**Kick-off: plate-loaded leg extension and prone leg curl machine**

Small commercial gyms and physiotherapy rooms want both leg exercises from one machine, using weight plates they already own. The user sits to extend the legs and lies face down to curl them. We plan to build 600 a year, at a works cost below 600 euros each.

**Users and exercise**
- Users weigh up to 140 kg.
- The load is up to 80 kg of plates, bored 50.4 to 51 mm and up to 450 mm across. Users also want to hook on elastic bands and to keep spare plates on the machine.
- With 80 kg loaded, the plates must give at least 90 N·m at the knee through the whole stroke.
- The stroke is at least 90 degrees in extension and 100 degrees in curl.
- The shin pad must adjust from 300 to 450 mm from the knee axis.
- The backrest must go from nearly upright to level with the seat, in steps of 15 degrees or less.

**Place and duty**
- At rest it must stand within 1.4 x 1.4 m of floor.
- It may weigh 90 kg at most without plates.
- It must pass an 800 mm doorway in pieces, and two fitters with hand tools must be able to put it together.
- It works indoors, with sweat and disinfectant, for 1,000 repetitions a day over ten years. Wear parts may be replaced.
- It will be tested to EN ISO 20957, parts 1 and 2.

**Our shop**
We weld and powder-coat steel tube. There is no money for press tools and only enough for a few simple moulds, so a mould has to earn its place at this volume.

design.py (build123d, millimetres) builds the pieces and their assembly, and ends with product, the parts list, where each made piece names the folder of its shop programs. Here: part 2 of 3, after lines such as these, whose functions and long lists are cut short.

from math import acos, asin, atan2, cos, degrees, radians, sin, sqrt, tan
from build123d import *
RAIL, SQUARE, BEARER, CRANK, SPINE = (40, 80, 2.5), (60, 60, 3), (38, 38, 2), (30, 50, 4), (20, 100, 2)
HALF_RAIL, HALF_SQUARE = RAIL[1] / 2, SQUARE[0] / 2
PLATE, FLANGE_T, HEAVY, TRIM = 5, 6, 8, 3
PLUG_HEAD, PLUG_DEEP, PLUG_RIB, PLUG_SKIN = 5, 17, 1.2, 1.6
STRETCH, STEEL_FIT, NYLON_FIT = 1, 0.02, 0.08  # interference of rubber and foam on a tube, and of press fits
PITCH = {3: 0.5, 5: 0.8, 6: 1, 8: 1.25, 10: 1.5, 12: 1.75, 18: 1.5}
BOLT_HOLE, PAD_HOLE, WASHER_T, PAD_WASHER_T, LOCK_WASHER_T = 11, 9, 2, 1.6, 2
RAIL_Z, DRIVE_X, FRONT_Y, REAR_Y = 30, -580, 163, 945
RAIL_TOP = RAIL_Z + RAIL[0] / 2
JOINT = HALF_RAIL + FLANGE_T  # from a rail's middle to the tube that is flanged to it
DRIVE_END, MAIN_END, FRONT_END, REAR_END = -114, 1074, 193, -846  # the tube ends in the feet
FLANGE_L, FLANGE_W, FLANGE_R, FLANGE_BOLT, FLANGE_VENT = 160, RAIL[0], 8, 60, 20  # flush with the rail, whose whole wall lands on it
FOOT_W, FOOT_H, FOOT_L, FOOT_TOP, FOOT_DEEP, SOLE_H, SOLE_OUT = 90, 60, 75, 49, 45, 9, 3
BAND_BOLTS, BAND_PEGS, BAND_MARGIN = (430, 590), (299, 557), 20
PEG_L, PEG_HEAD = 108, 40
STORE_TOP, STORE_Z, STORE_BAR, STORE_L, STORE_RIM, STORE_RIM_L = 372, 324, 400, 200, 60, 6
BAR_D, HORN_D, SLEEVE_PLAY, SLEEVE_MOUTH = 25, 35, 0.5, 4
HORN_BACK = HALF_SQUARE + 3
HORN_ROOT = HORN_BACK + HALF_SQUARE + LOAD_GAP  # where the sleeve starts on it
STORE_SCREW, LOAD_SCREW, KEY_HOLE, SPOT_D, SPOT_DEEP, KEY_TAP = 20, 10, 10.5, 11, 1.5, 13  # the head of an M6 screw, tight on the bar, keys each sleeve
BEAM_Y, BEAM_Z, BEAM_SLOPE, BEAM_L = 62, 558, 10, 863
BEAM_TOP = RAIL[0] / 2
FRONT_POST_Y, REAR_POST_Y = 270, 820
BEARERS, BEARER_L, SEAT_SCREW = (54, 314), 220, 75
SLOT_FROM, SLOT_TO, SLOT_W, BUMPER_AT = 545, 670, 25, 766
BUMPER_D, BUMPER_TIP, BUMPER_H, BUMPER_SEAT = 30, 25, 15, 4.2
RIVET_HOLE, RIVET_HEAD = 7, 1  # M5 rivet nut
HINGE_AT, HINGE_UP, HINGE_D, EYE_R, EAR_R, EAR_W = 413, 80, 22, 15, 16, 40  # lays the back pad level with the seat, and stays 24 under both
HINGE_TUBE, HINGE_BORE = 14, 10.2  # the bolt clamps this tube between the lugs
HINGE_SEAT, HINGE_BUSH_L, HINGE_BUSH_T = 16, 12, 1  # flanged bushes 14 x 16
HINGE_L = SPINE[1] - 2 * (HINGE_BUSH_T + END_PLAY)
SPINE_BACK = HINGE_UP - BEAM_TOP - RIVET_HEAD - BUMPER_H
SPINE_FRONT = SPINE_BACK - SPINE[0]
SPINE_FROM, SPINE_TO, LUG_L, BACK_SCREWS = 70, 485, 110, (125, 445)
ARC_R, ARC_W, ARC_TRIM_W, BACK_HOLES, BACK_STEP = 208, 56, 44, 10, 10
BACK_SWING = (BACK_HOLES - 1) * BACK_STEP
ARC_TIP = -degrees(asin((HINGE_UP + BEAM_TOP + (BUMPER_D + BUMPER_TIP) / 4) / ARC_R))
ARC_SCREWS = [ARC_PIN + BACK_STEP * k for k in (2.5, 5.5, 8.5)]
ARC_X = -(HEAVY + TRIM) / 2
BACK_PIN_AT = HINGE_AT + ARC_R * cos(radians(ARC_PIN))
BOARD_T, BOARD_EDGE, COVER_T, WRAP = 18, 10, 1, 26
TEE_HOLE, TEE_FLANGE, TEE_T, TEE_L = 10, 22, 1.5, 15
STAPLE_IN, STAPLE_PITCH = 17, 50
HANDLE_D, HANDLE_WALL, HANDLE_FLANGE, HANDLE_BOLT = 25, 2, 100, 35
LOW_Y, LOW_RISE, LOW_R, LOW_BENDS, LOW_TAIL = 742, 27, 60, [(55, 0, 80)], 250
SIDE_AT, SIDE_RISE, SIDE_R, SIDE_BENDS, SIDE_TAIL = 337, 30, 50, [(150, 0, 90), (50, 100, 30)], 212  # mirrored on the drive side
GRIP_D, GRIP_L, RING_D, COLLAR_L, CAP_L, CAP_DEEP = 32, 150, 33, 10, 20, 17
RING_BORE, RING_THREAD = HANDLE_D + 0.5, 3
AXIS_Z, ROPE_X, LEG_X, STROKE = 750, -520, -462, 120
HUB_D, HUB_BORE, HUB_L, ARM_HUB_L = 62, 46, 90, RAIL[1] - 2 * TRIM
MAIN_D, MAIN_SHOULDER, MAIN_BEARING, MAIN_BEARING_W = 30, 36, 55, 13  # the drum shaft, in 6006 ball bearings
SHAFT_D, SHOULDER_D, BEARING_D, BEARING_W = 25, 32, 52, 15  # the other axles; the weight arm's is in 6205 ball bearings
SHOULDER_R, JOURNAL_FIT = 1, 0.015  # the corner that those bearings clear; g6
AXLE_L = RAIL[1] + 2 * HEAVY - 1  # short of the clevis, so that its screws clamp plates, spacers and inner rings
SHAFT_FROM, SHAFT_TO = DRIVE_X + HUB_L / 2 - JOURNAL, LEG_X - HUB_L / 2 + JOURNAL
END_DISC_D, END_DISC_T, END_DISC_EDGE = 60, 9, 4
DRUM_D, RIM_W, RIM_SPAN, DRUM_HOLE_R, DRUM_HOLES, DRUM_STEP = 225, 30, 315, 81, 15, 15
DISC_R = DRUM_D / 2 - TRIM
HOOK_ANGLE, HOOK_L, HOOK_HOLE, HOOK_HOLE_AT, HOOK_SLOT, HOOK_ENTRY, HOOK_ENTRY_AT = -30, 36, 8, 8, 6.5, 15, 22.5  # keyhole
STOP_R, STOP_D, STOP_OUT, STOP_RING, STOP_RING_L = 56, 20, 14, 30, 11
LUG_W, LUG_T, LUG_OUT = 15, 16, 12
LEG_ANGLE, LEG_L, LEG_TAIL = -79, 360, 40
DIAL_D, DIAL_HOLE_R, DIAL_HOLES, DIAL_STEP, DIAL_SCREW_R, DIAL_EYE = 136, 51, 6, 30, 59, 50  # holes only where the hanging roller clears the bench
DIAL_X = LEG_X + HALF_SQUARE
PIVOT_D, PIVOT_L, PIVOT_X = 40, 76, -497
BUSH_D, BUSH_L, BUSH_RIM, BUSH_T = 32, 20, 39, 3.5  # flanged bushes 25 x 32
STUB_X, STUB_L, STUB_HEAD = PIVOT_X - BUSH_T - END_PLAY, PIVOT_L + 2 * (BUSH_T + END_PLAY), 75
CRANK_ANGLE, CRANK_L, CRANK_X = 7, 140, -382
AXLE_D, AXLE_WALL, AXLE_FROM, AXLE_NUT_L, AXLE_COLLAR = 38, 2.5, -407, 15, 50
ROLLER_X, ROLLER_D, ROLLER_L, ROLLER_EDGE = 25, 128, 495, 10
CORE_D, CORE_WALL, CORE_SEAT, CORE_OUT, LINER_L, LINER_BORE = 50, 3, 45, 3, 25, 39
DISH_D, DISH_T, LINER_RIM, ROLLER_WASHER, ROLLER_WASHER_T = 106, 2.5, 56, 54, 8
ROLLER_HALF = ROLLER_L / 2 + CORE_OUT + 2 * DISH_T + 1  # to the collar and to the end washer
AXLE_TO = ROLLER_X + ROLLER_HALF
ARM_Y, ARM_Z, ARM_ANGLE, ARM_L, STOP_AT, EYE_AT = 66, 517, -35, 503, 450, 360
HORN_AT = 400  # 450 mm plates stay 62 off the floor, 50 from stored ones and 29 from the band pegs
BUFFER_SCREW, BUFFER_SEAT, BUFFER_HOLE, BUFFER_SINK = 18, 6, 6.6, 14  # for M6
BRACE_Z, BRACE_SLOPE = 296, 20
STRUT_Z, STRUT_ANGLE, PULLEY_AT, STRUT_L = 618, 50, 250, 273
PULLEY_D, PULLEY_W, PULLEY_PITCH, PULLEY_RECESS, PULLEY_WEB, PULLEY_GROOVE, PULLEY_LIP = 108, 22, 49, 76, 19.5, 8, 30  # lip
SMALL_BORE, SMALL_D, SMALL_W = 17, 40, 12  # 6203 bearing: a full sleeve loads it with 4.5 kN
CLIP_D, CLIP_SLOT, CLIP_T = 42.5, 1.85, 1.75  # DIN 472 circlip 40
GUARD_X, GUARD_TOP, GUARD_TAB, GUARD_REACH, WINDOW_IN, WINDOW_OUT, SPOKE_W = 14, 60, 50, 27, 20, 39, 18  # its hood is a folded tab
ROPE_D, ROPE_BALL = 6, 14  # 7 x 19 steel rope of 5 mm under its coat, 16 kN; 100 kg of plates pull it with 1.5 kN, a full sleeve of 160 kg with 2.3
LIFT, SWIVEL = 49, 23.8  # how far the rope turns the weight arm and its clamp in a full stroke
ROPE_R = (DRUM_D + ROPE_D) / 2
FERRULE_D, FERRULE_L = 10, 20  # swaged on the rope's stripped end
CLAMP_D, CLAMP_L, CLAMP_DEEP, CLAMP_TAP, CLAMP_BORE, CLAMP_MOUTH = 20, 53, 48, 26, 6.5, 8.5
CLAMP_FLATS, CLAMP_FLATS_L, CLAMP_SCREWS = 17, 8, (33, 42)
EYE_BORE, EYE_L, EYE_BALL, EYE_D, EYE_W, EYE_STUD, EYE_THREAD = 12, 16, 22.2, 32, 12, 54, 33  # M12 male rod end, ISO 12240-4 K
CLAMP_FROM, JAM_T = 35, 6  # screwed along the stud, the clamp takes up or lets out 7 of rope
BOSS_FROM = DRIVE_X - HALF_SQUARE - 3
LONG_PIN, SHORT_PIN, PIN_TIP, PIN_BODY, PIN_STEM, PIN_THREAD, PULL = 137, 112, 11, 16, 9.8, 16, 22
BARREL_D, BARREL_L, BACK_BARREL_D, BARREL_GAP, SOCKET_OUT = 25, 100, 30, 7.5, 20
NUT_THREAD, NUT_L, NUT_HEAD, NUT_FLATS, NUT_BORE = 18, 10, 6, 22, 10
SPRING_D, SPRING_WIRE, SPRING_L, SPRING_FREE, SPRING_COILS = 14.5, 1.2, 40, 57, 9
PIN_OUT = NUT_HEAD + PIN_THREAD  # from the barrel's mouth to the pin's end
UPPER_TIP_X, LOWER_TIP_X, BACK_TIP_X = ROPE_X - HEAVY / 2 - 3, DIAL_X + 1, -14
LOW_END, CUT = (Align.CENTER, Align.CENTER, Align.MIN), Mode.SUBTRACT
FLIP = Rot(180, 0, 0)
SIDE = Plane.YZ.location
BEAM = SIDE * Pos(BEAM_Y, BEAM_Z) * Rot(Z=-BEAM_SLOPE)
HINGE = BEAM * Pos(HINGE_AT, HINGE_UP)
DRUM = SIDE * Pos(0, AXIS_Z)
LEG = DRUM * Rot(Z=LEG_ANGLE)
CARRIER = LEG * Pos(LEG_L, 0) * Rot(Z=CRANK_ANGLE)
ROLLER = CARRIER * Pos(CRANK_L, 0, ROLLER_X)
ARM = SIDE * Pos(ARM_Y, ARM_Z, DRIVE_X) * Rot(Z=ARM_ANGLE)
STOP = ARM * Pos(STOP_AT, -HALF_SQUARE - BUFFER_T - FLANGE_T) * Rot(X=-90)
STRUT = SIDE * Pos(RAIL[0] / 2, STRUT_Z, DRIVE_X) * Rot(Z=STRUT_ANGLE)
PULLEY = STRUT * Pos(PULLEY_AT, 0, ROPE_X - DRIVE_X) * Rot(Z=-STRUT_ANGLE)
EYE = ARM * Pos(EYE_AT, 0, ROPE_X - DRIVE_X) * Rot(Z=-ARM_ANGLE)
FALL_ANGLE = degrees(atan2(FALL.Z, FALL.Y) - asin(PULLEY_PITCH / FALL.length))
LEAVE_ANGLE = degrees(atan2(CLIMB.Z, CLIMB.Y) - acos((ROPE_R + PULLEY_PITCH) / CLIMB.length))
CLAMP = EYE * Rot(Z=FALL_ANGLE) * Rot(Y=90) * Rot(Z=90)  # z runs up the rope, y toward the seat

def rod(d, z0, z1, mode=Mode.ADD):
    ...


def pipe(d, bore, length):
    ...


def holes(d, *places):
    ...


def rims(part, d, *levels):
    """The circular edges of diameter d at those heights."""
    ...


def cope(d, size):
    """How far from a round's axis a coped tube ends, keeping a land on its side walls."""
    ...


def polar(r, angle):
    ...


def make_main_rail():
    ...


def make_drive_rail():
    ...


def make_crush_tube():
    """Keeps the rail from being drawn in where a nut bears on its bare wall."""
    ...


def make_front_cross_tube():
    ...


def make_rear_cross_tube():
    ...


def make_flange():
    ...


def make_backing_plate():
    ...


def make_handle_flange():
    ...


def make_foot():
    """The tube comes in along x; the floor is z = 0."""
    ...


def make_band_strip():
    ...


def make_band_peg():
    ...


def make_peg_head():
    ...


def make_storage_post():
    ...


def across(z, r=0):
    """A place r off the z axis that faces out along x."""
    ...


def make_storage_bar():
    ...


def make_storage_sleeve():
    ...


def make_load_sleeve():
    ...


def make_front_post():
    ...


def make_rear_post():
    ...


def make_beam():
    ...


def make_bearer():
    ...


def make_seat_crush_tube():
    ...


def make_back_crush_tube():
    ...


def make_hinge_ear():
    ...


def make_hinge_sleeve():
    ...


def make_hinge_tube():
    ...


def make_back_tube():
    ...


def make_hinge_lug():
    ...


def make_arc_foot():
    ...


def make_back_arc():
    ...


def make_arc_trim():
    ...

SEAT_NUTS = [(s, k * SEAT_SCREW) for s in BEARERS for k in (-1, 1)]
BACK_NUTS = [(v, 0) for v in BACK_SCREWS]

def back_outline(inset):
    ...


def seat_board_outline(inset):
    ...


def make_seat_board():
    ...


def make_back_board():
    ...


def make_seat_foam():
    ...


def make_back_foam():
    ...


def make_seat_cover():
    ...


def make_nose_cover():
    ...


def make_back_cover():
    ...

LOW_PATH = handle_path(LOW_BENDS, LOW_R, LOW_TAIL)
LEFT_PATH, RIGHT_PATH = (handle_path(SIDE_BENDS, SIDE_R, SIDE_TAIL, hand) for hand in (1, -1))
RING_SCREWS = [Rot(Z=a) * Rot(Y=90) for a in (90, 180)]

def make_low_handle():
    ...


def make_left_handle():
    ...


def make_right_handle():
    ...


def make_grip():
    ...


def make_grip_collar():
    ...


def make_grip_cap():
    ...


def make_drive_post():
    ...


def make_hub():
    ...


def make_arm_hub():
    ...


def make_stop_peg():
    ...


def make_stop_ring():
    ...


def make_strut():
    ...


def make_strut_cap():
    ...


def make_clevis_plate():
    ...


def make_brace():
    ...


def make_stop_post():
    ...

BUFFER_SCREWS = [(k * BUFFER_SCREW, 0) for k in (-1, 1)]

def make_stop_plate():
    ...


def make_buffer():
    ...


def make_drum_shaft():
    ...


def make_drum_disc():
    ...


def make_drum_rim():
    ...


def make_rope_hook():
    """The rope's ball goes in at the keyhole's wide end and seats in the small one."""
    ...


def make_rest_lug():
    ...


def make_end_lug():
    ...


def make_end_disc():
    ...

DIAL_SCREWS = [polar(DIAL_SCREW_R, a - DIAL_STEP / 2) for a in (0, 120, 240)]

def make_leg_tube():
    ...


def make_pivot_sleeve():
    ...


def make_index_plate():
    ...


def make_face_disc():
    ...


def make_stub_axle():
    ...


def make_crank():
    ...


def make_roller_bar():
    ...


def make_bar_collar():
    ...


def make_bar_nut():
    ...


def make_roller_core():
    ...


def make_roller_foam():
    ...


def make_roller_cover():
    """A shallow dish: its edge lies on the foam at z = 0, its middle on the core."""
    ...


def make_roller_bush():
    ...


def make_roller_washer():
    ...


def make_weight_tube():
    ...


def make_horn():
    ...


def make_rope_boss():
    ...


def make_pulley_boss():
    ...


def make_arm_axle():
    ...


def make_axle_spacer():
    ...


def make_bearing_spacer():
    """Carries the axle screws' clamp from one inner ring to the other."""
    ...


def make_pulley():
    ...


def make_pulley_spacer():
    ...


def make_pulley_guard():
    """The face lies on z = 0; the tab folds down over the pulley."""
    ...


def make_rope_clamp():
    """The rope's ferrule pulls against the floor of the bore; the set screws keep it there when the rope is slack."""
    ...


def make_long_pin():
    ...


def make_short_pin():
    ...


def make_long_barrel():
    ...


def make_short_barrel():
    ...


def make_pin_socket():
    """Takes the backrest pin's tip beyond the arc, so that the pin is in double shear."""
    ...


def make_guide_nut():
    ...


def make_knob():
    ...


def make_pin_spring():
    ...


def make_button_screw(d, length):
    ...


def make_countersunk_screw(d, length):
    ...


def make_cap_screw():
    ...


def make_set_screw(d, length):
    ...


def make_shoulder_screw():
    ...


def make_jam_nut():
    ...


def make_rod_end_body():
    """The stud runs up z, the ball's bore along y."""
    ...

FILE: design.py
def make_rod_end_ball():
    with BuildPart() as ball:
        Sphere(EYE_BALL / 2)
        Box(EYE_D, EYE_D, EYE_L, mode=Mode.INTERSECT)
        holes(EYE_BORE, (0, 0))
    return ball.part


def make_bearing_inner(bore, d, width):
    with BuildPart() as ring:
        add(pipe(d, bore, width))
        fillet(rims(ring, bore, 0, width), SHOULDER_R)
    return ring.part


def make_hinge_bush():
    with BuildPart() as bush:
        rod(HINGE_SEAT, HINGE_BUSH_T - HINGE_BUSH_L, 0)
        rod(HINGE_D, 0, HINGE_BUSH_T)
        holes(HINGE_TUBE + NYLON_FIT, (0, 0))  # E10 once it is pressed in
    return bush.part


def make_staple():
    crown, leg, wire, width = 12.8, 10, 0.65, 0.95
    with BuildPart() as staple:
        with BuildSketch(Plane.XZ):
            with Locations((0, wire)):
                Rectangle(crown, leg, align=(Align.CENTER, Align.MAX))
            Rectangle(crown - 2 * wire, leg, align=(Align.CENTER, Align.MAX), mode=CUT)
        extrude(amount=width / 2, both=True)
    return staple.part


def make_locknut():
    with BuildPart() as nut:
        with BuildSketch():
            RegularPolygon(8, 6, major_radius=False)
        extrude(amount=8.4)
        with Locations((0, 0, 8.4)):
            Cone(7.5, 6.4, 3, align=LOW_END)
        holes(10, (0, 0))
    return nut.part


def make_tee_nut():
    with BuildPart() as nut:  # the barrel fills its hole and the four prongs are left off
        rod(TEE_FLANGE, 0, TEE_T)
        rod(TEE_HOLE, TEE_T - TEE_L, 0)
        holes(8, (0, 0))
    return nut.part


def make_pivot_bush():
    with BuildPart() as bush:
        rod(BUSH_D, BUSH_T - BUSH_L, 0)
        rod(BUSH_RIM, 0, BUSH_T)
        holes(SHAFT_D, (0, 0))
        chamfer(rims(bush, SHAFT_D, BUSH_T), 0.6)
    return bush.part


def make_bumper():
    with BuildPart() as bumper:
        Cone(BUMPER_D / 2, BUMPER_TIP / 2, BUMPER_H, align=LOW_END)
        fillet(rims(bumper, BUMPER_TIP, BUMPER_H), 1.5)
        with Locations((0, 0, BUMPER_H)):
            CounterBoreHole(2.65, 5.5, BUMPER_H - BUMPER_SEAT)
    return bumper.part


def make_rivet_nut():
    with BuildPart() as nut:  # swollen in its hole; the collar behind the wall is left off
        rod(10, 0, RIVET_HEAD)
        rod(RIVET_HOLE, -10, 0)
        rod(5.6, -4.5, RIVET_HEAD, CUT)
        holes(5, (0, 0))
    return nut.part


def make_circlip():
    band, lug, gap, eye = 3.9, 5.8, 7, 2.5
    with BuildPart() as clip:
        with BuildSketch():
            Circle(CLIP_D / 2)
            with Locations((0, -0.2 * band)):
                Circle(CLIP_D / 2 - 0.8 * band, mode=CUT)
            with Locations(*[(k * (gap / 2 + eye), lug - eye + 1 - CLIP_D / 2) for k in (-1, 1)]):
                Circle(eye + 0.2)
                Circle(eye / 2, mode=CUT)
            Rectangle(gap, CLIP_D, align=(Align.CENTER, Align.MAX), mode=CUT)
            Circle(CLIP_D / 2, mode=Mode.INTERSECT)
        extrude(amount=CLIP_T)
    return clip.part


def make_plug(size, r=None):
    """A tube plug with its ribs pressed to the tube's bore; the tube's end is z = 0."""
    w, h, wall = size
    r = r or 2 * wall
    ribs = [(wall, -PLUG_DEEP * k / 4.6, 0.9, Mode.ADD) for k in (1, 2, 3, 4)]
    layers = [(0, 0, PLUG_HEAD, Mode.ADD), (wall + PLUG_RIB, -PLUG_DEEP, PLUG_DEEP, Mode.ADD), *ribs, (wall + PLUG_RIB + PLUG_SKIN, -PLUG_DEEP, PLUG_DEEP, CUT)]
    with BuildPart() as plug:
        for inset, z, high, mode in layers:
            with BuildSketch(Plane.XY.offset(z)):
                Circle(r - inset) if 2 * r == w else RectangleRounded(h - 2 * inset, w - 2 * inset, max(r - inset, 0.5))
            extrude(amount=high, mode=mode)
        fillet(plug.edges().group_by(Axis.Z)[-1], 2)
    return plug.part


def make_rope_ball():
    with BuildPart() as ball:
        Sphere(ROPE_BALL / 2)
    return ball.part


def make_rope_ferrule():
    with BuildPart() as ferrule:
        rod(FERRULE_D, 0, FERRULE_L)
    return ferrule.part


# Places

def both(frame, z):
    """Two places z either side of the frame's plane, facing outward."""
    return [frame * Pos(Z=z), frame * FLIP * Pos(Z=z)]


def upright(x, y):
    return SIDE * Pos(y, RAIL_TOP, x) * Rot(Z=90)


def tube_end(frame, x):
    """Where a plug goes, facing along the frame's x."""
    return frame * Pos(X=x) * Rot(Y=90)


def stapled(frame, outline):
    """Places along an outline under a pad, facing down."""
    wire = outline.wire()
    count = round(wire.length / STAPLE_PITCH)
    return [frame * Pos(Z=-COVER_T) * Plane(wire @ (k / count), wire % (k / count), (0, 0, -1)).location for k in range(count)]


def on_floor(x, y, heading):
    """A rail's frame: x along it, y up."""
    return Pos(x, y, RAIL_Z) * Rot(Z=heading) * Rot(X=90)


if __name__ == "__main__":
    # The middle of each bolted joint; z points to the bolts' heads.
    base_joints = [on_floor(0, FRONT_Y, 0), on_floor(DRIVE_X, REAR_Y, 180), on_floor(0, REAR_Y, 90), on_floor(DRIVE_X, FRONT_Y, -90)]
    low, side = SIDE * Pos(LOW_Y, RAIL_Z), BEAM * Pos(SIDE_AT, 0)
    pairs = [*[(j, FLANGE_BOLT) for j in base_joints], (low, HANDLE_BOLT), (side, HANDLE_BOLT)]
    bolts = [(j * Pos(k * b, 0), JOINT, JOINT) for j, b in pairs for k in (-1, 1)]
    bolts += [(on_floor(DRIVE_X, y, -90), JOINT, HALF_RAIL) for y in BAND_BOLTS]
    bolts += [(HINGE, SPINE[1] / 2 + PLATE, SPINE[1] / 2 + PLATE)]
    heads, tails = [j * Pos(Z=a) for j, a, b in bolts], [j * FLIP * Pos(Z=b) for j, a, b in bolts]
    feet = [Pos(0, MAIN_END) * Rot(Z=90), Pos(FRONT_END, FRONT_Y), Pos(DRIVE_X, DRIVE_END) * Rot(Z=-90), Pos(REAR_END, REAR_Y) * Rot(Z=180)]
    strip = SIDE * Pos(0, RAIL_Z, DRIVE_X - HALF_RAIL) * FLIP
    store = SIDE * Pos(REAR_Y, STORE_Z, DRIVE_X)
    bearers = [BEAM * Pos(s, BEAM_TOP + BEARER[0] / 2) for s in BEARERS]
    seat = BEAM * Pos(0, BEAM_TOP + BEARER[0]) * Rot(X=-90)
    back = HINGE * Pos(SPINE_FRONT, 0) * Rot(Z=90) * Rot(X=-90)
    pad_screws = [seat * Pos(*p, -BEARER[0]) * FLIP for p in SEAT_NUTS] + [back * Pos(*p, -SPINE[0]) * FLIP for p in BACK_NUTS]
    spine = HINGE * Pos(SPINE_FRONT + SPINE[0] / 2, SPINE_FROM) * Rot(Z=90)

    bumpers = [BEAM * Pos(BUMPER_AT, BEAM_TOP + RIVET_HEAD) * Rot(X=-90), HINGE * Pos(*polar(ARC_R, ARC_TIP), -ARC_X)]
    handles = both(low * Rot(Z=LOW_RISE), JOINT) + both(side * Rot(Z=180 - SIDE_RISE), JOINT)
    grips = [h * path[-1] * Rot(Z=a) * Pos(Z=-CAP_DEEP) for h, path, a in zip(handles, (LOW_PATH, LOW_PATH, LEFT_PATH, RIGHT_PATH), (0, 90, 0, 90))]
    seat_staples, back_staples = stapled(seat, seat_board_outline(STAPLE_IN)), stapled(back, back_outline(STAPLE_IN))
    hubs = [DRUM * Pos(Z=DRIVE_X), DRUM * Pos(Z=LEG_X)]
    bearings = [p for frame in hubs for p in both(frame, HUB_L / 2 - MAIN_BEARING_W)]
    arm_bearings = both(ARM, ARM_HUB_L / 2 - BEARING_W)

    lugs = [DRUM * Rot(Z=a) * Pos(k * STOP_RING / 2, -STOP_R, ROPE_X - HEAVY / 2) * Rot(Y=90) * Rot(X=k * 90) * Pos(Z=-LUG_W / 2) for a, k in ((0, -1), (STROKE, 1))]
    shaft_ends = [DRUM * Pos(Z=SHAFT_FROM) * FLIP, DRUM * Pos(Z=SHAFT_TO)]
    hook = DRUM * Rot(Z=HOOK_ANGLE) * Pos(DISC_R, 0, ROPE_X) * Rot(X=90)
    pins = [LEG * Pos(DRUM_HOLE_R, 0, UPPER_TIP_X), CARRIER * Pos(DIAL_HOLE_R, 0, LOWER_TIP_X), BEAM * Pos(BACK_PIN_AT, 0, BACK_TIP_X)]
    mouths = [p * Pos(Z=length - PIN_OUT) for p, length in zip(pins, (LONG_PIN, LONG_PIN, SHORT_PIN))]
    bar = CARRIER * Pos(CRANK_L, 0)
    horn = ARM * Pos(HORN_AT, 0, HORN_BACK) * Rot(Z=-ARM_ANGLE) * FLIP  # its thread lies level when the arm lands, where the horn bends least
    sleeves = both(store, HALF_SQUARE) + [horn * Pos(Z=HORN_ROOT)]
    sleeve_seats = [s * across(z, d / 2 - SPOT_DEEP) for s, z, d in zip(sleeves, (STORE_SCREW, STORE_SCREW, LOAD_SCREW), (BAR_D, BAR_D, HORN_D))]
    clamp = CLAMP * Pos(Z=CLAMP_FROM)
    axle_ends = both(ARM, HALF_RAIL + HEAVY) + [CARRIER * Pos(Z=STUB_X) * FLIP]
    buffer_seats = [STOP * Pos(*p, FLANGE_T + BUFFER_SEAT) for p in BUFFER_SCREWS]
    guard = PULLEY * Pos(Z=GUARD_X)
    washer, large_washer, short_screw = pipe(20, 10.5, WASHER_T), pipe(30, 10.5, 2.5), make_button_screw(10, 20)
    flange, backing, handle_flange, foot = make_flange(), make_backing_plate(), make_handle_flange(), make_foot()
    long_bolt, locknut, ring_screw = make_button_screw(10, 110), make_locknut(), make_set_screw(RING_THREAD, 4)

    def at(piece, *places):
        return [place * piece for place in places]

    assembly = Compound(children=[
        on_floor(0, FRONT_Y + JOINT, 90) * make_main_rail(),  # Main rail-1
        on_floor(DRIVE_X + JOINT, FRONT_Y, 0) * make_front_cross_tube(),  # Front cross tube-1
        on_floor(DRIVE_X, DRIVE_END, 90) * make_drive_rail(),  # Drive rail-1
        on_floor(-JOINT, REAR_Y, 180) * make_rear_cross_tube(),  # Rear cross tube-1
        *at(flange, *[j * FLIP * Pos(Z=HALF_RAIL) for j in base_joints]),  # Flange
        *at(backing, *[j * Pos(Z=HALF_RAIL) for j in base_joints[:3]]),  # Backing plate
        *at(foot, *[p * Pos(X=-FOOT_DEEP) for p in feet]),  # Foot
        *at(make_crush_tube(), *[strip * Pos(y, 0) * FLIP for y in BAND_BOLTS]),  # Crush tube
        strip * make_band_strip(),  # Band strip-1
        *at(make_band_peg(), *[strip * Pos(y, 0, FLANGE_T) for y in BAND_PEGS]),  # Band peg
        *at(make_peg_head(), *[strip * Pos(y, 0, FLANGE_T + PEG_L) for y in BAND_PEGS]),  # Peg head
        upright(DRIVE_X, REAR_Y) * make_storage_post(),  # Storage post-1
        store * Pos(Z=-STORE_BAR / 2) * make_storage_bar(),  # Storage bar-1
        *at(make_storage_sleeve(), *sleeves[:2]),  # Storage sleeve
        upright(0, FRONT_POST_Y) * make_front_post(),  # Front post-1
        upright(0, REAR_POST_Y) * make_rear_post(),  # Rear post-1
        BEAM * make_beam(),  # Beam-1
        *at(make_bearer(), *[b * Rot(Y=-90) * Rot(X=90) * Pos(X=-BEARER_L / 2) for b in bearers]),  # Bearer
        *at(make_hinge_ear(), HINGE * Pos(Z=HALF_RAIL), HINGE * Pos(Z=-HALF_RAIL - PLATE)),  # Hinge ear
        HINGE * Pos(Z=-HINGE_L / 2) * make_hinge_sleeve(),  # Hinge sleeve-1
        HINGE * Pos(Z=-SPINE[1] / 2) * make_hinge_tube(),  # Hinge tube-1
        BEAM * Pos(BACK_PIN_AT, 0, BARREL_GAP) * make_short_barrel(),  # Short barrel-1
        BEAM * Pos(BACK_PIN_AT, 0, -BARREL_GAP) * FLIP * make_pin_socket(),  # Pin socket-1
        spine * make_back_tube(),  # Back tube-1
        HINGE * Pos(SPINE_BACK, sqrt(ARC_R**2 - (SPINE_BACK + PLATE) ** 2)) * Rot(Y=90) * make_arc_foot(),  # Arc foot-1
        *at(make_hinge_lug(), HINGE * Pos(Z=SPINE[1] / 2), HINGE * Pos(Z=-SPINE[1] / 2 - PLATE)),  # Hinge lug
        HINGE * Pos(Z=ARC_X) * make_back_arc(),  # Back arc-1
        HINGE * Pos(Z=ARC_X + HEAVY) * make_arc_trim(),  # Arc trim-1
        *at(make_seat_crush_tube(), *[p * FLIP for p in pad_screws[:len(SEAT_NUTS)]]),  # Seat crush tube
        *at(make_back_crush_tube(), *[p * FLIP for p in pad_screws[len(SEAT_NUTS):]]),  # Back crush tube
        seat * make_seat_board(),  # Seat board-1
        seat * make_seat_foam(),  # Seat foam-1
        seat * make_seat_cover(),  # Seat cover-1
        seat * make_nose_cover(),  # Nose cover-1
        back * make_back_board(),  # Back board-1
        back * make_back_foam(),  # Back foam-1
        back * make_back_cover(),  # Back cover-1
        *at(handle_flange, *both(low, HALF_RAIL), *both(side, HALF_RAIL)),  # Handle flange
        *at(make_low_handle(), *handles[:2]),  # Low handle
        handles[2] * make_left_handle(),  # Left handle-1
        handles[3] * make_right_handle(),  # Right handle-1
        *at(make_grip_collar(), *[g * Pos(Z=-GRIP_L - COLLAR_L) for g in grips]),  # Grip collar
        *at(make_grip(), *[g * Pos(Z=-GRIP_L) for g in grips]),  # Grip
        *at(make_grip_cap(), *grips),  # Grip cap
        upright(DRIVE_X, 0) * make_drive_post(),  # Drive post-1
        *at(make_hub(), *[frame * Pos(Z=-HUB_L / 2) for frame in hubs]),  # Hub
        DRUM * Pos(0, -STOP_R, DRIVE_X - HALF_RAIL) * make_stop_peg(),  # Stop peg-1
        DRUM * Pos(0, -STOP_R, DRIVE_X + HALF_RAIL + STOP_OUT - STOP_RING_L) * make_stop_ring(),  # Stop ring-1
        STRUT * make_strut(),  # Strut-1
        tube_end(STRUT, STRUT_L) * make_strut_cap(),  # Strut cap-1
        PULLEY * Pos(Z=BOSS_FROM - ROPE_X) * make_pulley_boss(),  # Pulley boss-1
        *at(make_clevis_plate(), *both(ARM * Rot(Z=-ARM_ANGLE), HALF_RAIL)),  # Clevis plate
        SIDE * Pos(RAIL[0] / 2, BRACE_Z, DRIVE_X) * Rot(Z=-BRACE_SLOPE) * make_brace(),  # Brace-1
        upright(DRIVE_X, STOP.position.Y) * make_stop_post(),  # Stop post-1
        STOP * make_stop_plate(),  # Stop plate-1
        STOP * Pos(Z=FLANGE_T) * make_buffer(),  # Buffer-1
        DRUM * Pos(Z=SHAFT_FROM) * make_drum_shaft(),  # Drum shaft-1
        DRUM * Pos(Z=ROPE_X - HEAVY / 2) * make_drum_disc(),  # Drum disc-1
        DRUM * Pos(Z=ROPE_X) * Rot(Z=HOOK_ANGLE) * make_drum_rim(),  # Drum rim-1
        hook * make_rope_hook(),  # Rope hook-1
        lugs[0] * make_rest_lug(),  # Rest lug-1
        lugs[1] * make_end_lug(),  # End lug-1
        *at(make_end_disc(), *shaft_ends),  # End disc
        LEG * Pos(cope(HUB_D, SQUARE), 0, LEG_X) * make_leg_tube(),  # Leg tube-1
        CARRIER * Pos(Z=PIVOT_X) * make_pivot_sleeve(),  # Pivot sleeve-1
        CARRIER * Pos(Z=DIAL_X) * make_index_plate(),  # Index plate-1
        CARRIER * Pos(Z=DIAL_X + HEAVY) * make_face_disc(),  # Face disc-1
        CARRIER * Pos(Z=STUB_X) * make_stub_axle(),  # Stub axle-1
        CARRIER * Pos(cope(SHOULDER_D, CRANK), 0, CRANK_X) * make_crank(),  # Crank-1
        bar * Pos(Z=AXLE_FROM) * make_roller_bar(),  # Roller bar-1
        ROLLER * Pos(Z=-ROLLER_HALF - PLATE) * make_bar_collar(),  # Bar collar-1
        bar * Pos(Z=AXLE_TO - AXLE_NUT_L) * make_bar_nut(),  # Bar nut-1
        ROLLER * Pos(Z=-ROLLER_L / 2 - CORE_OUT) * make_roller_core(),  # Roller core-1
        ROLLER * Pos(Z=-ROLLER_L / 2) * make_roller_foam(),  # Roller foam-1
        *at(make_roller_cover(), *both(ROLLER, ROLLER_L / 2)),  # Roller cover
        *at(make_roller_bush(), *both(ROLLER, ROLLER_L / 2 + CORE_OUT + DISH_T)),  # Roller bush
        bar * Pos(Z=AXLE_TO) * make_roller_washer(),  # Roller washer-1
        ARM * Pos(Z=-ARM_HUB_L / 2) * make_arm_hub(),  # Arm hub-1
        ARM * Pos(cope(HUB_D, SQUARE), 0) * make_weight_tube(),  # Weight tube-1
        horn * make_horn(),  # Horn-1
        sleeves[2] * make_load_sleeve(),  # Load sleeve-1
        EYE * Pos(Z=BOSS_FROM - ROPE_X) * make_rope_boss(),  # Rope boss-1
        ARM * Pos(Z=-AXLE_L / 2) * make_arm_axle(),  # Arm axle-1
        *at(make_axle_spacer(), *both(ARM, ARM_HUB_L / 2)),  # Axle spacer
        arm_bearings[0] * FLIP * make_bearing_spacer(),  # Bearing spacer-1
        PULLEY * make_pulley(),  # Pulley-1
        PULLEY * Pos(Z=SMALL_W / 2) * make_pulley_spacer(),  # Pulley spacer-1
        guard * make_pulley_guard(),  # Pulley guard-1
        clamp * make_rope_clamp(),  # Rope clamp-1
        *at(make_long_barrel(), *[m * Pos(Z=-BARREL_L) for m in mouths[:2]]),  # Long barrel
        *at(make_long_pin(), *pins[:2]),  # Long pin
        pins[2] * make_short_pin(),  # Short pin-1
        *at(make_pin_spring(), *[m * Pos(Z=-NUT_L - SPRING_L) for m in mouths]),  # Pin spring
        *at(make_guide_nut(), *mouths),  # Guide nut
        *at(make_knob(), *[m * Pos(Z=NUT_HEAD) for m in mouths]),  # Knob
        *at(make_bearing_inner(MAIN_D, 38.2, MAIN_BEARING_W), *bearings),  # Bearing inner
        *at(pipe(MAIN_BEARING, 38.8, MAIN_BEARING_W), *bearings),  # Bearing outer
        *at(make_bearing_inner(SHAFT_D, 33.6, BEARING_W), *arm_bearings),  # Arm bearing inner
        *at(pipe(BEARING_D, 34.2, BEARING_W), *arm_bearings),  # Arm bearing outer
        PULLEY * Pos(Z=-SMALL_W / 2) * pipe(24.4, SMALL_BORE, SMALL_W),  # Pulley bearing inner-1
        PULLEY * Pos(Z=-SMALL_W / 2) * pipe(SMALL_D, 25, SMALL_W),  # Pulley bearing outer-1
        PULLEY * Pos(Z=-SMALL_W / 2 - CLIP_T) * make_circlip(),  # Circlip-1
        *at(make_pivot_bush(), *both(CARRIER * Pos(Z=PIVOT_X + PIVOT_L / 2), PIVOT_L / 2)),  # Pivot bush
        *at(make_hinge_bush(), *both(HINGE, HINGE_L / 2)),  # Hinge bush
        CLAMP * make_rod_end_body(),  # Rod end body-1
        EYE * make_rod_end_ball(),  # Rod end ball-1
        clamp * Pos(Z=-JAM_T) * make_jam_nut(),  # Jam nut-1
        clamp * Pos(Z=CLAMP_DEEP - FERRULE_L) * make_rope_ferrule(),  # Rope ferrule-1

        hook * Pos(HOOK_HOLE_AT, 0, FLANGE_T + sqrt(ROPE_BALL**2 - HOOK_HOLE**2) / 2) * make_rope_ball(),  # Rope ball-1
        *at(make_bumper(), *bumpers),  # Bumper
        bumpers[0] * Pos(Z=-RIVET_HEAD) * make_rivet_nut(),  # Rivet nut-1
        *at(make_plug(RAIL), tube_end(BEAM * Rot(Z=180), 0), tube_end(BEAM, BEAM_L)),  # Beam plug
        *at(make_plug(SQUARE), tube_end(upright(DRIVE_X, REAR_Y), STORE_TOP - RAIL_TOP), tube_end(ARM, ARM_L), tube_end(LEG * Pos(Z=LEG_X), LEG_L + LEG_TAIL)),  # Square plug
        *at(make_plug(BEARER), *[p for b in bearers for p in both(b, BEARER_L / 2)]),  # Bearer plug

        *at(make_plug(SPINE), tube_end(spine * Rot(Z=180), 0), tube_end(spine, SPINE_TO - SPINE_FROM)),  # Back plug
        bar * Pos(Z=AXLE_FROM) * FLIP * make_plug((AXLE_D, AXLE_D, AXLE_WALL), AXLE_D / 2),  # Bar plug-1
        *at(long_bolt, *[h * Pos(Z=WASHER_T) for h in heads[:-1]]),  # Frame bolt
        heads[-1] * Pos(Z=WASHER_T) * make_button_screw(10, 130),  # Hinge bolt-1
        *at(washer, *heads, *tails, guard * Pos(Z=TRIM)),  # Washer
        *at(locknut, *[t * Pos(Z=WASHER_T) for t in tails]),  # Locknut
        *at(large_washer, *axle_ends),  # Large washer
        *at(short_screw, *[p * Pos(Z=2.5) for p in axle_ends]),  # Short screw
        *at(pipe(12, 6.4, PAD_WASHER_T), *buffer_seats),  # Buffer washer
        *at(make_button_screw(6, 16), *[p * Pos(Z=PAD_WASHER_T) for p in buffer_seats]),  # Buffer screw
        guard * Pos(Z=TRIM + WASHER_T) * make_button_screw(10, 30),  # Pulley screw-1
        EYE * Pos(Z=-EYE_L / 2) * make_shoulder_screw(),  # Shoulder screw-1
        *at(make_countersunk_screw(8, 20), *[p * Pos(Z=END_DISC_T) for p in shaft_ends], bar * Pos(Z=AXLE_TO + ROLLER_WASHER_T)),  # Shaft screw
        *at(make_countersunk_screw(5, 10), *[CARRIER * Pos(*p, DIAL_X + HEAVY + TRIM) for p in DIAL_SCREWS], *[HINGE * Pos(*polar(ARC_R, a), -ARC_X) for a in ARC_SCREWS]),  # Trim screw
        *at(make_button_screw(5, 16), *[b * Pos(Z=BUMPER_SEAT) for b in bumpers]),  # Bumper screw
        *at(make_tee_nut(), *[seat * Pos(*p, BOARD_T) for p in SEAT_NUTS], *[back * Pos(*p, BOARD_T) for p in BACK_NUTS]),  # Tee nut
        *at(pipe(16, 8.4, PAD_WASHER_T), *pad_screws),  # Pad washer
        *at(pipe(14.8, 8.8, LOCK_WASHER_T), *[p * Pos(Z=PAD_WASHER_T) for p in pad_screws]),  # Spring washer
        *at(make_button_screw(8, 60), *[p * Pos(Z=PAD_WASHER_T + LOCK_WASHER_T) for p in pad_screws[:len(SEAT_NUTS)]]),  # Pad screw
        *at(make_button_screw(8, 40), *[p * Pos(Z=PAD_WASHER_T + LOCK_WASHER_T) for p in pad_screws[len(SEAT_NUTS):]]),  # Back screw
        *at(make_staple(), *seat_staples, *back_staples),  # Staple
        *at(make_cap_screw(), *sleeve_seats),  # Sleeve screw
        *at(make_set_screw(6, 6), *[clamp * Pos(0, FERRULE_D / 2 + 6, z) * Rot(X=-90) for z in CLAMP_SCREWS]),  # Rope screw
        *at(ring_screw, *[g * Pos(Z=z) * s * Pos(Z=HANDLE_D / 2 + 4) for g in grips for z in (-GRIP_L - COLLAR_L / 2, CAP_L / 2) for s in RING_SCREWS]),  # Ring screw
    ])

    def copies(name, *numbers):
        return [f"{name}-{k}" for k in numbers]

    def names(text):
        """Copies from a list with commas; a name without a number is the first copy."""
        return [n if n[-1].isdigit() else f"{n}-1" for n in text.split(", ")]

    def spot(frame, x=0, y=0, z=0):
        return list((frame * Pos(x, y, z)).position)

    def way(frame, x=0, y=0, z=0):
        return list((frame * Pos(x, y, z)).position - frame.position)

    def put(text, direction=None, travel=60):
        return {"put": names(text) if text[0] != "@" else [text], **({"from": direction, "travel": travel} if direction else {})}

    def fit(name, first, places, travel=30):
        """Each copy comes down the z axis of its place."""
        return [put(f"{name}-{k}", way(p, z=1), travel) for k, p in enumerate(places, first)]

    def group(name, steps, direction, travel):
        return [{"group": name, "steps": steps}, put(f"@{name}", direction, travel)]

    def joined(how, text, others):
        return [[names(text)[0], other, how] for other in names(others)]

    def made(material, finish, text):
        return {n: {"folder": n.lower().replace(" ", "_"), "material": material, "finish": finish} for n in text.split(", ")}

    def unit(name, material, finish, grams, **words):
        return {"bought": name, "material": material, "finish": finish, "grams": grams, **words}

    def thread(male, d, z0, z1):
        return [{"male": male, "d": d, "pitch": PITCH[d], "from": [0, 0, z0], "to": [0, 0, z1]}]

    LEFT, RIGHT, REAR, FRONT, UP = [1, 0, 0], [-1, 0, 0], [0, 1, 0], [0, -1, 0], [0, 0, 1]  # as the seated user has them
    PAINT, MILD, STRONG = "#62666d paint", "mild steel S235", "structural steel S355"
    ROD_END = "lined spherical rod end SA 12 T/K, ISO 12240-4, M12 stud, 19 kN"
    pieces = {
        **made(MILD, PAINT, "Main rail, Front cross tube, Drive rail, Rear cross tube, Band peg, Peg head, Storage post, Storage bar"),
        **made(MILD, PAINT, "Front post, Rear post, Beam, Bearer, Hinge ear, Hinge sleeve, Short barrel, Pin socket, Back tube, Hinge lug, Arc foot, Back arc"),
        **made(MILD, PAINT, "Hub, Strut, Strut cap, Pulley boss, Clevis plate, Brace, Stop post, Stop plate"),
        **made(MILD, PAINT, "Drum disc, Drum rim, Pivot sleeve, Index plate, Long barrel, Bar collar, Bar nut, Arm hub, Rope boss, Pulley guard"),
        **made(STRONG, PAINT, "Flange, Backing plate, Band strip, Handle flange, Low handle, Left handle, Right handle"),
        **made(STRONG, PAINT, "Drive post, Stop peg, Drum shaft, Rope hook, Rest lug, End lug, Leg tube, Stub axle, Crank, Roller bar, Weight tube, Horn"),
        **made(MILD, "zinc steel", "Axle spacer, Bearing spacer, Crush tube, Seat crush tube, Back crush tube"),
        **made(STRONG, "zinc steel", "Hinge tube"),
        **made("steel C45", "zinc steel", "Arm axle, Rope clamp"),
        **made("alloy steel 42CrMo4", "zinc steel", "Long pin, Short pin"),
        **made("free-cutting steel 11SMnPb30", "zinc steel", "Guide nut, Pulley spacer"),
        **made("stainless steel 304", "stainless steel", "Arc trim, Face disc"),
        **made("spring steel", "steel", "Pin spring"),
        **made("aluminium 6061-T6", "aluminium", "Grip collar, Grip cap, End disc, Roller washer, Knob, Roller core"),
        **made("PA6", "black plastic", "Pulley, Roller bush"),
        **made("HDPE", "black plastic", "Storage sleeve, Load sleeve"),
        **made("TPU", "black rubber", "Stop ring"),
        **made("PP", "black plastic", "Roller cover"),
        **made("rubber", "black rubber", "Foot, Buffer"),
        **made("foam", "black foam", "Seat foam, Back foam, Roller foam, Grip"),
        **made("plywood", "plywood", "Seat board, Back board"),
        **made("fabric", "#26272a plastic", "Seat cover, Nose cover, Back cover"),  # vinyl-coated stretch knit, pulled over the pad by hand
        **{n: {"bought": size} for n, size in {
            "Arm bearing inner": "BEARING 6205", "Arm bearing outer": "BEARING 6205", "Pulley bearing inner": "BEARING 6203", "Pulley bearing outer": "BEARING 6203",
            "Frame bolt": "ISO7380 M10x110", "Short screw": "ISO7380 M10x20", "Pulley screw": "ISO7380 M10x30",
            "Pad screw": "ISO7380 M8x60", "Back screw": "ISO7380 M8x40", "Buffer screw": "ISO7380 M6x16", "Bumper screw": "ISO7380 M5x16", "Shaft screw": "ISO10642 M8x20", "Trim screw": "ISO10642 M5x10",
            "Sleeve screw": "ISO4762 M6x10", "Rope screw": "ISO4026 M6x6", "Ring screw": "ISO4026 M3x4",
            "Washer": "ISO7089 M10", "Pad washer": "ISO7089 M8", "Buffer washer": "ISO7089 M6", "Locknut": "ISO7040 M10", "Jam nut": "ISO4035 M12"}.items()},
        **{n: unit("sealed ball bearing 6006-2RS, 30 x 55 x 13", "bearing steel", "steel", grams) for n, grams in (("Bearing inner", 40), ("Bearing outer", 80))},
        "Rod end body": unit(ROD_END, "zinc steel", "zinc steel", 59, threads=thread(True, 12, EYE_STUD, EYE_STUD - EYE_THREAD)),
        "Rod end ball": unit(ROD_END, "bearing steel", "chrome", 26),
        "Hinge bolt": unit("button head screw M10 x 130, 10.9", "alloy steel 10.9", "blackened steel", 86, threads=thread(True, 10, -98, -130)),
        "Large washer": unit("large or penny washer ISO7093 M10, 30 x 2.5, zinc steel", "mild steel", "zinc steel", 12),
        "Spring washer": unit("spring lock washer M8, DIN 127 B, 8.1 x 14.8 x 2", "zinc steel", "zinc steel", 1.6),
        "Shoulder screw": unit("shoulder screw 12 x 16, M10, ISO 7379, 12.9", "alloy steel 12.9", "blackened steel", 37, threads=thread(True, 10, -3, -16)),
        "Tee nut": unit("drive-in T-nut M8 x 15 for a 10 hole, flange 22", "mild steel", "zinc steel", 7, threads=thread(False, 8, TEE_T - TEE_L, TEE_T)),
        "Rivet nut": unit("set rivet nut M5 for a 7 hole, head 10 x 1", "zinc steel", "zinc steel", 2, threads=thread(False, 5, -4.5, -10)),
        "Circlip": unit("bore circlip DIN 472 40 x 1.75, groove 42.5 x 1.85", "spring steel", "blackened spring steel", 5, flexible=True),
        "Pivot bush": unit("flanged sintered bush 25 x 32 x 20, flange 39 x 3.5", "sintered bronze SINT-A50, oil-soaked", "bronze", 50),
        "Hinge bush": unit("flanged plain bush 14 x 16 x 12, flange 22, plastic", "filled pa6 with solid lubricant", "dark grey plastic", 1.1),
        "Staple": unit("staple 80/10, crown 12.8 x leg 10, upholstery", "zinc steel", "zinc steel", 0.15),
        "Rope ball": unit("swaged ball end 14 of a 7 x 19 wire rope, 5 coated to 6, 16 kN", "stainless steel", "stainless steel", 10),
        "Rope ferrule": unit("swaged steel end stop 10 x 20 of a 7 x 19 wire rope of 5, 16 kN", "stainless steel", "stainless steel", 12),
        "Bumper": unit("conical rubber bumper 30 x 15 with a moulded-in washer, for an M5 screw", "rubber", "black rubber", 10),
        **{n: unit(f"tube end plug or cap, plug for tube {size}", "polyethylene", "black plastic", grams) for n, size, grams in (
            ("Beam plug", "80 x 40 x 2-3", 18), ("Back plug", "100 x 20 x 1-3", 14), ("Square plug", "60 x 60 x 2-3", 20),
            ("Bearer plug", "38 x 38 x 1-2.5", 9), ("Bar plug", "dia. 38 x 1-2.5", 7))},
    }

    # Welds are MIG fillets; a rail's top and bottom walls, flush with its flange, are butt welded through over a root gap.
    # Plugs grip by oversize ribs, and the pivot and hinge bushes are sold oversize; all are drawn as fitted
    joins = [
        *joined("weld", "Main rail", "Flange-1, Backing plate-3, Front post, Rear post"),
        *joined("weld", "Beam", "Front post, Rear post, Bearer-1, Bearer-2, Hinge ear-1, Hinge ear-2, Short barrel, Pin socket"),
        *joined("weld", "Hinge sleeve", "Hinge ear-1, Hinge ear-2"),
        *joined("weld", "Front cross tube", "Flange-4, Backing plate-1"),
        *joined("weld", "Rear cross tube", "Flange-3, Backing plate-2, Storage post"),
        *joined("weld", "Storage post", "Storage bar"),
        *joined("weld", "Drive rail", "Flange-2, Drive post, Stop post"),
        *joined("weld", "Drive post", "Hub-1, Stop peg, Strut, Clevis plate-1, Clevis plate-2, Brace"),
        *joined("weld", "Stop post", "Brace, Stop plate"),
        *joined("weld", "Strut", "Pulley boss, Strut cap"),
        *[j for k in (1, 2) for j in joined("weld", f"Band peg-{k}", f"Band strip, Peg head-{k}")],
        *[[n, f"Handle flange-{k}", "weld"] for k, n in enumerate(names("Low handle-1, Low handle-2, Left handle, Right handle"), 1)],
        *joined("weld", "Back tube", "Hinge lug-1, Hinge lug-2, Arc foot"),
        *joined("weld", "Arc foot", "Back arc"),
        *joined("weld", "Drum disc", "Drum shaft, Drum rim, Rope hook, Rest lug, End lug"),
        *joined("weld", "Drum rim", "Rope hook"),
        *joined("weld", "Leg tube", "Hub-2, Long barrel-1, Pivot sleeve, Index plate"),
        *joined("weld", "Crank", "Stub axle, Long barrel-2, Roller bar"),
        *joined("weld", "Roller bar", "Bar collar, Bar nut"),
        *joined("weld", "Weight tube", "Arm hub, Horn, Rope boss"),
        *[[f"Bearing outer-{k}", n, "press"] for k, n in enumerate(names("Hub-1, Hub-1, Hub-2, Hub-2"), 1)],
        *joined("press", "Arm hub", "Arm bearing outer-1, Arm bearing outer-2"),
        *[[f"Foot-{k}", n, "press"] for k, n in enumerate(names("Main rail, Front cross tube, Drive rail, Rear cross tube"), 1)],
        *[[f"Square plug-{k}", n, "press"] for k, n in enumerate(names("Storage post, Weight tube, Leg tube"), 1)],
        *[[f"Bearer plug-{k}", f"Bearer-{(k + 1) // 2}", "press"] for k in range(1, 5)],
        *[[f"Grip-{k}", n, "press"] for k, n in enumerate(names("Low handle-1, Low handle-2, Left handle, Right handle"), 1)],
        *[[f"Tee nut-{k}", "Seat board-1" if k <= len(SEAT_NUTS) else "Back board-1", "press"] for k in range(1, 7)],  # held by their prongs
        *joined("press", "Beam", "Beam plug-1, Beam plug-2"),
        *joined("press", "Back tube", "Back plug-1, Back plug-2"),
        *joined("crimp", "Beam", "Rivet nut"),
        *joined("press", "Roller bar", "Bar plug"),
        *joined("press", "Pivot sleeve", "Pivot bush-1, Pivot bush-2"),
        *joined("press", "Roller core", "Roller bush-1, Roller bush-2"),
        *joined("press", "Pulley", "Pulley bearing outer"),
        *joined("press", "Hinge sleeve", "Hinge bush-1, Hinge bush-2"),
        *joined("press", "Stop peg", "Stop ring"),
        *joined("overmould", "Roller foam", "Roller core"),
        *joined("glue", "Seat board", "Seat foam, Seat cover"),
        *joined("glue", "Back board", "Back foam, Back cover"),
        *joined("sew", "Seat cover", "Nose cover"),
        *joined("linked", "Rope hook", "Rope ball"),  # the rope runs through the hook and pulls its ball into the hole
    ]
    joins += [  # medium threadlocker, so these can still be undone
        *joined("glue", "Drum shaft", "Shaft screw-1, Shaft screw-2"),
        *joined("glue", "Arm axle", "Short screw-1, Short screw-2"),
        *joined("glue", "Stub axle", "Short screw-3"),
        *joined("glue", "Bar nut", "Shaft screw-3"),
        *joined("glue", "Pulley boss", "Pulley screw"),
        *joined("glue", "Rope boss", "Shoulder screw"),
        *joined("glue", "Rope clamp", "Rope screw-1, Rope screw-2"),
        *joined("glue", "Storage bar", "Sleeve screw-1, Sleeve screw-2"),
        *joined("glue", "Horn", "Sleeve screw-3"),
        *joined("glue", "Stop plate", "Buffer screw-1, Buffer screw-2"),
        *joined("glue", "Index plate", "Trim screw-1, Trim screw-2, Trim screw-3"),
        *joined("glue", "Back arc", "Trim screw-4, Trim screw-5, Trim screw-6, Bumper screw-2"),
        *joined("glue", "Rivet nut", "Bumper screw-1"),
        *[[f"Knob-{k}", n, "glue"] for k, n in enumerate(names("Long pin-1, Long pin-2, Short pin"), 1)],
        *[[f"Guide nut-{k}", n, "glue"] for k, n in enumerate(names("Long barrel-1, Long barrel-2, Short barrel"), 1)],
    ]

    every_staple = copies("Staple", *range(1, len(seat_staples + back_staples) + 1))
    staples = {"Seat": every_staple[:len(seat_staples)], "Back": every_staple[len(seat_staples):]}
    bodies = {
        "frame": names("Main rail"),
        "drum": names("Drum shaft, Drum disc, Drum rim, Rope hook, Rest lug, End lug, Rope ball, End disc-1, End disc-2, Shaft screw-1, Shaft screw-2") + copies("Bearing inner", 1, 2, 3, 4),
        "leg arm": names("Hub-2, Leg tube, Pivot sleeve, Index plate, Face disc, Long barrel-1, Guide nut-1, Pin spring-1, Square plug-3, Pivot bush-1, Pivot bush-2") + copies("Bearing outer", 3, 4) + copies("Trim screw", 1, 2, 3),
        "carrier": names("Stub axle, Crank, Roller bar, Bar collar, Bar nut, Bar plug, Long barrel-2, Guide nut-2, Pin spring-2, Roller washer, Large washer-3, Short screw-3, Shaft screw-3"),
        "roller": names("Roller core, Roller foam, Roller cover-1, Roller cover-2, Roller bush-1, Roller bush-2"),
        "weight arm": names("Arm hub, Weight tube, Horn, Load sleeve, Sleeve screw-3, Rope boss, Shoulder screw, Rod end ball, Square plug-2") + copies("Arm bearing outer", 1, 2),
        "clamp": names("Rope clamp, Rod end body, Jam nut, Rope ferrule, Rope screw-1, Rope screw-2"),
        "pulley": names("Pulley, Pulley bearing outer, Circlip"),
        "backrest": names("Back tube, Hinge lug-1, Hinge lug-2, Arc foot, Back arc, Arc trim, Back board, Back foam, Back cover, Bumper-2, Bumper screw-2, Hinge tube, Hinge bolt, Washer-15, Washer-30, Locknut-15")
        + copies("Trim screw", 4, 5, 6) + copies("Back plug", 1, 2) + copies("Back crush tube", 1, 2) + copies("Back screw", 1, 2) + staples["Back"]
        + [n for name in ("Tee nut", "Pad washer", "Spring washer") for n in copies(name, 5, 6)],
        "start pin": names("Long pin-1, Knob-1"), "reach pin": names("Long pin-2, Knob-2"), "back pin": names("Short pin, Knob-3"),
    }

    def hinge(name, on, moves, frame, axis, **words):
        return {"name": name, "type": "hinge", "on": on, "moves": moves, "at": spot(frame), "axis": axis, **words}

    pin_sets = list(zip(("start pin", "reach pin", "back pin"), ("leg arm", "carrier", "frame"), names("Long pin-1, Long pin-2, Short pin"), mouths))
    joints = [
        hinge("stroke", "frame", "drum", DRUM * Pos(Z=DRIVE_X), RIGHT, range=[0, STROKE], holds_by="hand"),  # the user's legs hold it
        # The range is that of the index holes; unpinned, the arm swings on past both ends until it meets the bench
        hinge("start", "drum", "leg arm", DRUM * Pos(Z=LEG_X), RIGHT, range=[0, (DRUM_HOLES - 1) * DRUM_STEP], after={"start pin": PULL}, holds_by=names("Long pin-1, Drum disc")),
        # With the arm hanging, the roller would meet the bench on its way: it goes right round only with the arm raised
        hinge("reach", "leg arm", "carrier", CARRIER * Pos(Z=LEG_X), RIGHT, after={"reach pin": PULL, "stroke": 90}, holds_by=names("Long pin-2, Index plate")),
        hinge("roll", "carrier", "roller", ROLLER, RIGHT),
        hinge("lift", "frame", "weight arm", ARM, LEFT, range=[0, LIFT]),  # as far as the rope lifts it; by hand it goes higher
        hinge("swivel", "weight arm", "clamp", EYE, RIGHT, range=[0, SWIVEL]),  # as far as the rope turns it; without the rope it turns all round
        hinge("sheave", "frame", "pulley", PULLEY, LEFT),
        hinge("recline", "frame", "backrest", HINGE, RIGHT, range=[0, BACK_SWING], after={"back pin": PULL}, holds_by=names("Short pin, Back arc")),
        *[{"name": pin, "type": "slide", "on": on, "moves": pin, "at": spot(m), "axis": LEFT, "range": [0, PULL]} for pin, on, _, m in pin_sets],
    ]

    def on_pulley(angle):
        turned = PULLEY * Rot(Z=angle)
        return ["frame", spot(turned, PULLEY_PITCH), way(turned, y=-1)]

    # The rope winds onto the rim and runs over the pulley; those points stand on the frame, and its end in the clamp on the weight arm
    leave = DRUM * Pos(Z=ROPE_X) * Rot(Z=LEAVE_ANGLE)
    rope = [["drum", spot(hook, HOOK_HOLE_AT, 0, FLANGE_T + ROPE_BALL / 2), way(hook, z=-1)], ["frame", spot(leave, ROPE_R), way(leave, y=1)],
            *[on_pulley(a) for a in (LEAVE_ANGLE + 180, 120, 70, FALL_ANGLE - 90)], ["clamp", spot(clamp, z=CLAMP_L), way(clamp, z=-1)], ["weight arm", spot(clamp, z=CLAMP_DEEP), way(clamp, z=-1)]]

    def nutted(k):
        return fit("Washer", k + len(bolts), [tails[k - 1]]) + fit("Locknut", k, [tails[k - 1]])

    def bolted(*numbers):
        return [step for k in numbers for step in (*fit("Washer", k, [heads[k - 1]]), put(f"Frame bolt-{k}" if k < len(bolts) else "Hinge bolt", way(heads[k - 1], z=1), 135), *nutted(k))]

    def seated(*numbers, name="Bearing", places=bearings):
        return [put(f"{name} inner-{k}, {name} outer-{k}", way(places[k - 1], z=1), 20) for k in numbers]

    def pinned(k):
        return group(f"pull pin {k}", [put(pin_sets[k - 1][2]), *[put(f"{n}-{k}", LEFT, 80) for n in ("Pin spring", "Guide nut", "Knob")]], LEFT, 140)

    def handled(k, name, *more):
        out = way(grips[k - 1], z=1)
        screws = [put(f"Ring screw-{4 * k - 3 + j}", way(grips[k - 1] * RING_SCREWS[j % 2], z=1), 10) for j in range(4)]
        steps = [put(name), put(f"Handle flange-{k}", way(handles[k - 1], z=-1)), *[put(f"{n}-{k}", out, 200) for n in ("Grip collar", "Grip", "Grip cap")], *screws]
        return group(f"handle {k}", [*steps, *more], way(handles[k - 1], z=1), 120)

    def padded(name, frame, first, last, screw, *covers):
        up, down = way(frame, z=1), way(frame, z=-1)
        # The cover's panels are sewn together first, then stretched over the foam
        steps = [put(f"{name} board"), *[put(f"Tee nut-{k}", up) for k in range(first, last + 1)], put(f"{name} foam", up), *[{**put(c), "in_place": "opened"} for c in covers],
                 put(", ".join(staples[name]), down, 15)]
        tubes = fit(f"{name} crush tube", 1, pad_screws[first - 1:last], 45)
        return [*group(name, steps, up, 100), *tubes, *[put(n, down, 65) for k in range(first, last + 1) for n in (f"Pad washer-{k}", f"Spring washer-{k}", f"{screw}-{k - first + 1}")]]

    # The low handle bends across its rear bolt, so that bolt goes into the loose handle first, at a slant.
    slant = heads[9] * Rot(Z=LOW_RISE) * Pos(0, -8.75, WASHER_T)
    slanted_bolt = {**put("Frame bolt-10", way(slant * Rot(X=3.5), z=1), 115), "turn": {"at": spot(slant), "axis": way(slant, 1), "angle": 3.5}}
    beam_up, foot_ways = way(BEAM, y=1), [way(p, 1) for p in feet]

    order = [  # each weldment is finished, bored and coated before its plugs, bearings and other fittings go in
        put("Main rail"), put("Flange-1", FRONT), put("Backing plate-3", LEFT), put("Front post, Rear post", UP), put("Beam", UP), put("Bearer-1, Bearer-2", beam_up),
        put("Hinge ear-1, Short barrel", LEFT), put("Hinge ear-2, Pin socket", RIGHT), put("Hinge sleeve", LEFT, 110),
        put("Beam plug-1", way(BEAM, -1)), put("Beam plug-2", way(BEAM, 1)), put("Bearer plug-1, Bearer plug-3", LEFT), put("Bearer plug-2, Bearer plug-4", RIGHT),
        put("Foot-1", foot_ways[0]), put("Rivet nut", beam_up), put("Bumper-1", beam_up), put("Bumper screw-1", beam_up),
        put("Hinge bush-1", LEFT), put("Hinge bush-2", RIGHT), put("Hinge tube", LEFT, 110),
        *group("front cross", [put("Front cross tube"), put("Flange-4", RIGHT), put("Backing plate-1", FRONT), put("Foot-2", foot_ways[1])], FRONT, 100), *bolted(1, 2),
        *group("drive frame", [
            put("Drive rail"), put("Flange-2", REAR), put("Drive post, Stop post", UP), put("Brace", LEFT, 100), put("Stop plate", UP), put("Hub-1", UP), put("Stop peg, Clevis plate-1", LEFT, 100),
            put("Clevis plate-2", RIGHT), put("Strut", REAR), put("Pulley boss", LEFT, 100), put("Strut cap", way(STRUT, 1)), put("Foot-3", foot_ways[2]), put("Stop ring", LEFT), *seated(1, 2),
            put("Buffer", way(STOP, z=1)), *fit("Buffer washer", 1, buffer_seats), *fit("Buffer screw", 1, buffer_seats)], RIGHT, 150),
        put("Crush tube-1, Crush tube-2", RIGHT, 90),
        *group("band anchor", [put("Band strip"), put("Band peg-1, Band peg-2", RIGHT), put("Peg head-1, Peg head-2", RIGHT)], RIGHT, 60), *bolted(7, 8, 13, 14),
        *group("rear cross", [put("Rear cross tube"), put("Flange-3", LEFT), put("Backing plate-2", REAR), put("Storage post", UP), put("Storage bar", RIGHT, 250),
                              put("Square plug-1", UP), put("Foot-4", foot_ways[3])], RIGHT, 100), *bolted(3, 4, 5, 6),
        *group("weight arm", [put("Weight tube"), put("Arm hub", way(ARM, -1)), put("Rope boss", LEFT, 100), put("Horn", RIGHT, 100), put("Square plug-2", way(ARM, 1)),
                              *seated(1, name="Arm bearing", places=arm_bearings), put("Bearing spacer", RIGHT), *seated(2, name="Arm bearing", places=arm_bearings)], way(ARM, 0.8, 0.6), 100),
        put("Axle spacer-1, Axle spacer-2", REAR, 80), put("Arm axle", RIGHT, 100), *fit("Large washer", 1, axle_ends[:2]), *fit("Short screw", 1, axle_ends[:2]),

        *group("drum", [put("Drum disc"), put("Drum shaft", LEFT, 130), put("Drum rim", LEFT), put("Rope hook", way(hook, 1)), put("Rest lug, End lug", RIGHT)], LEFT, 120),
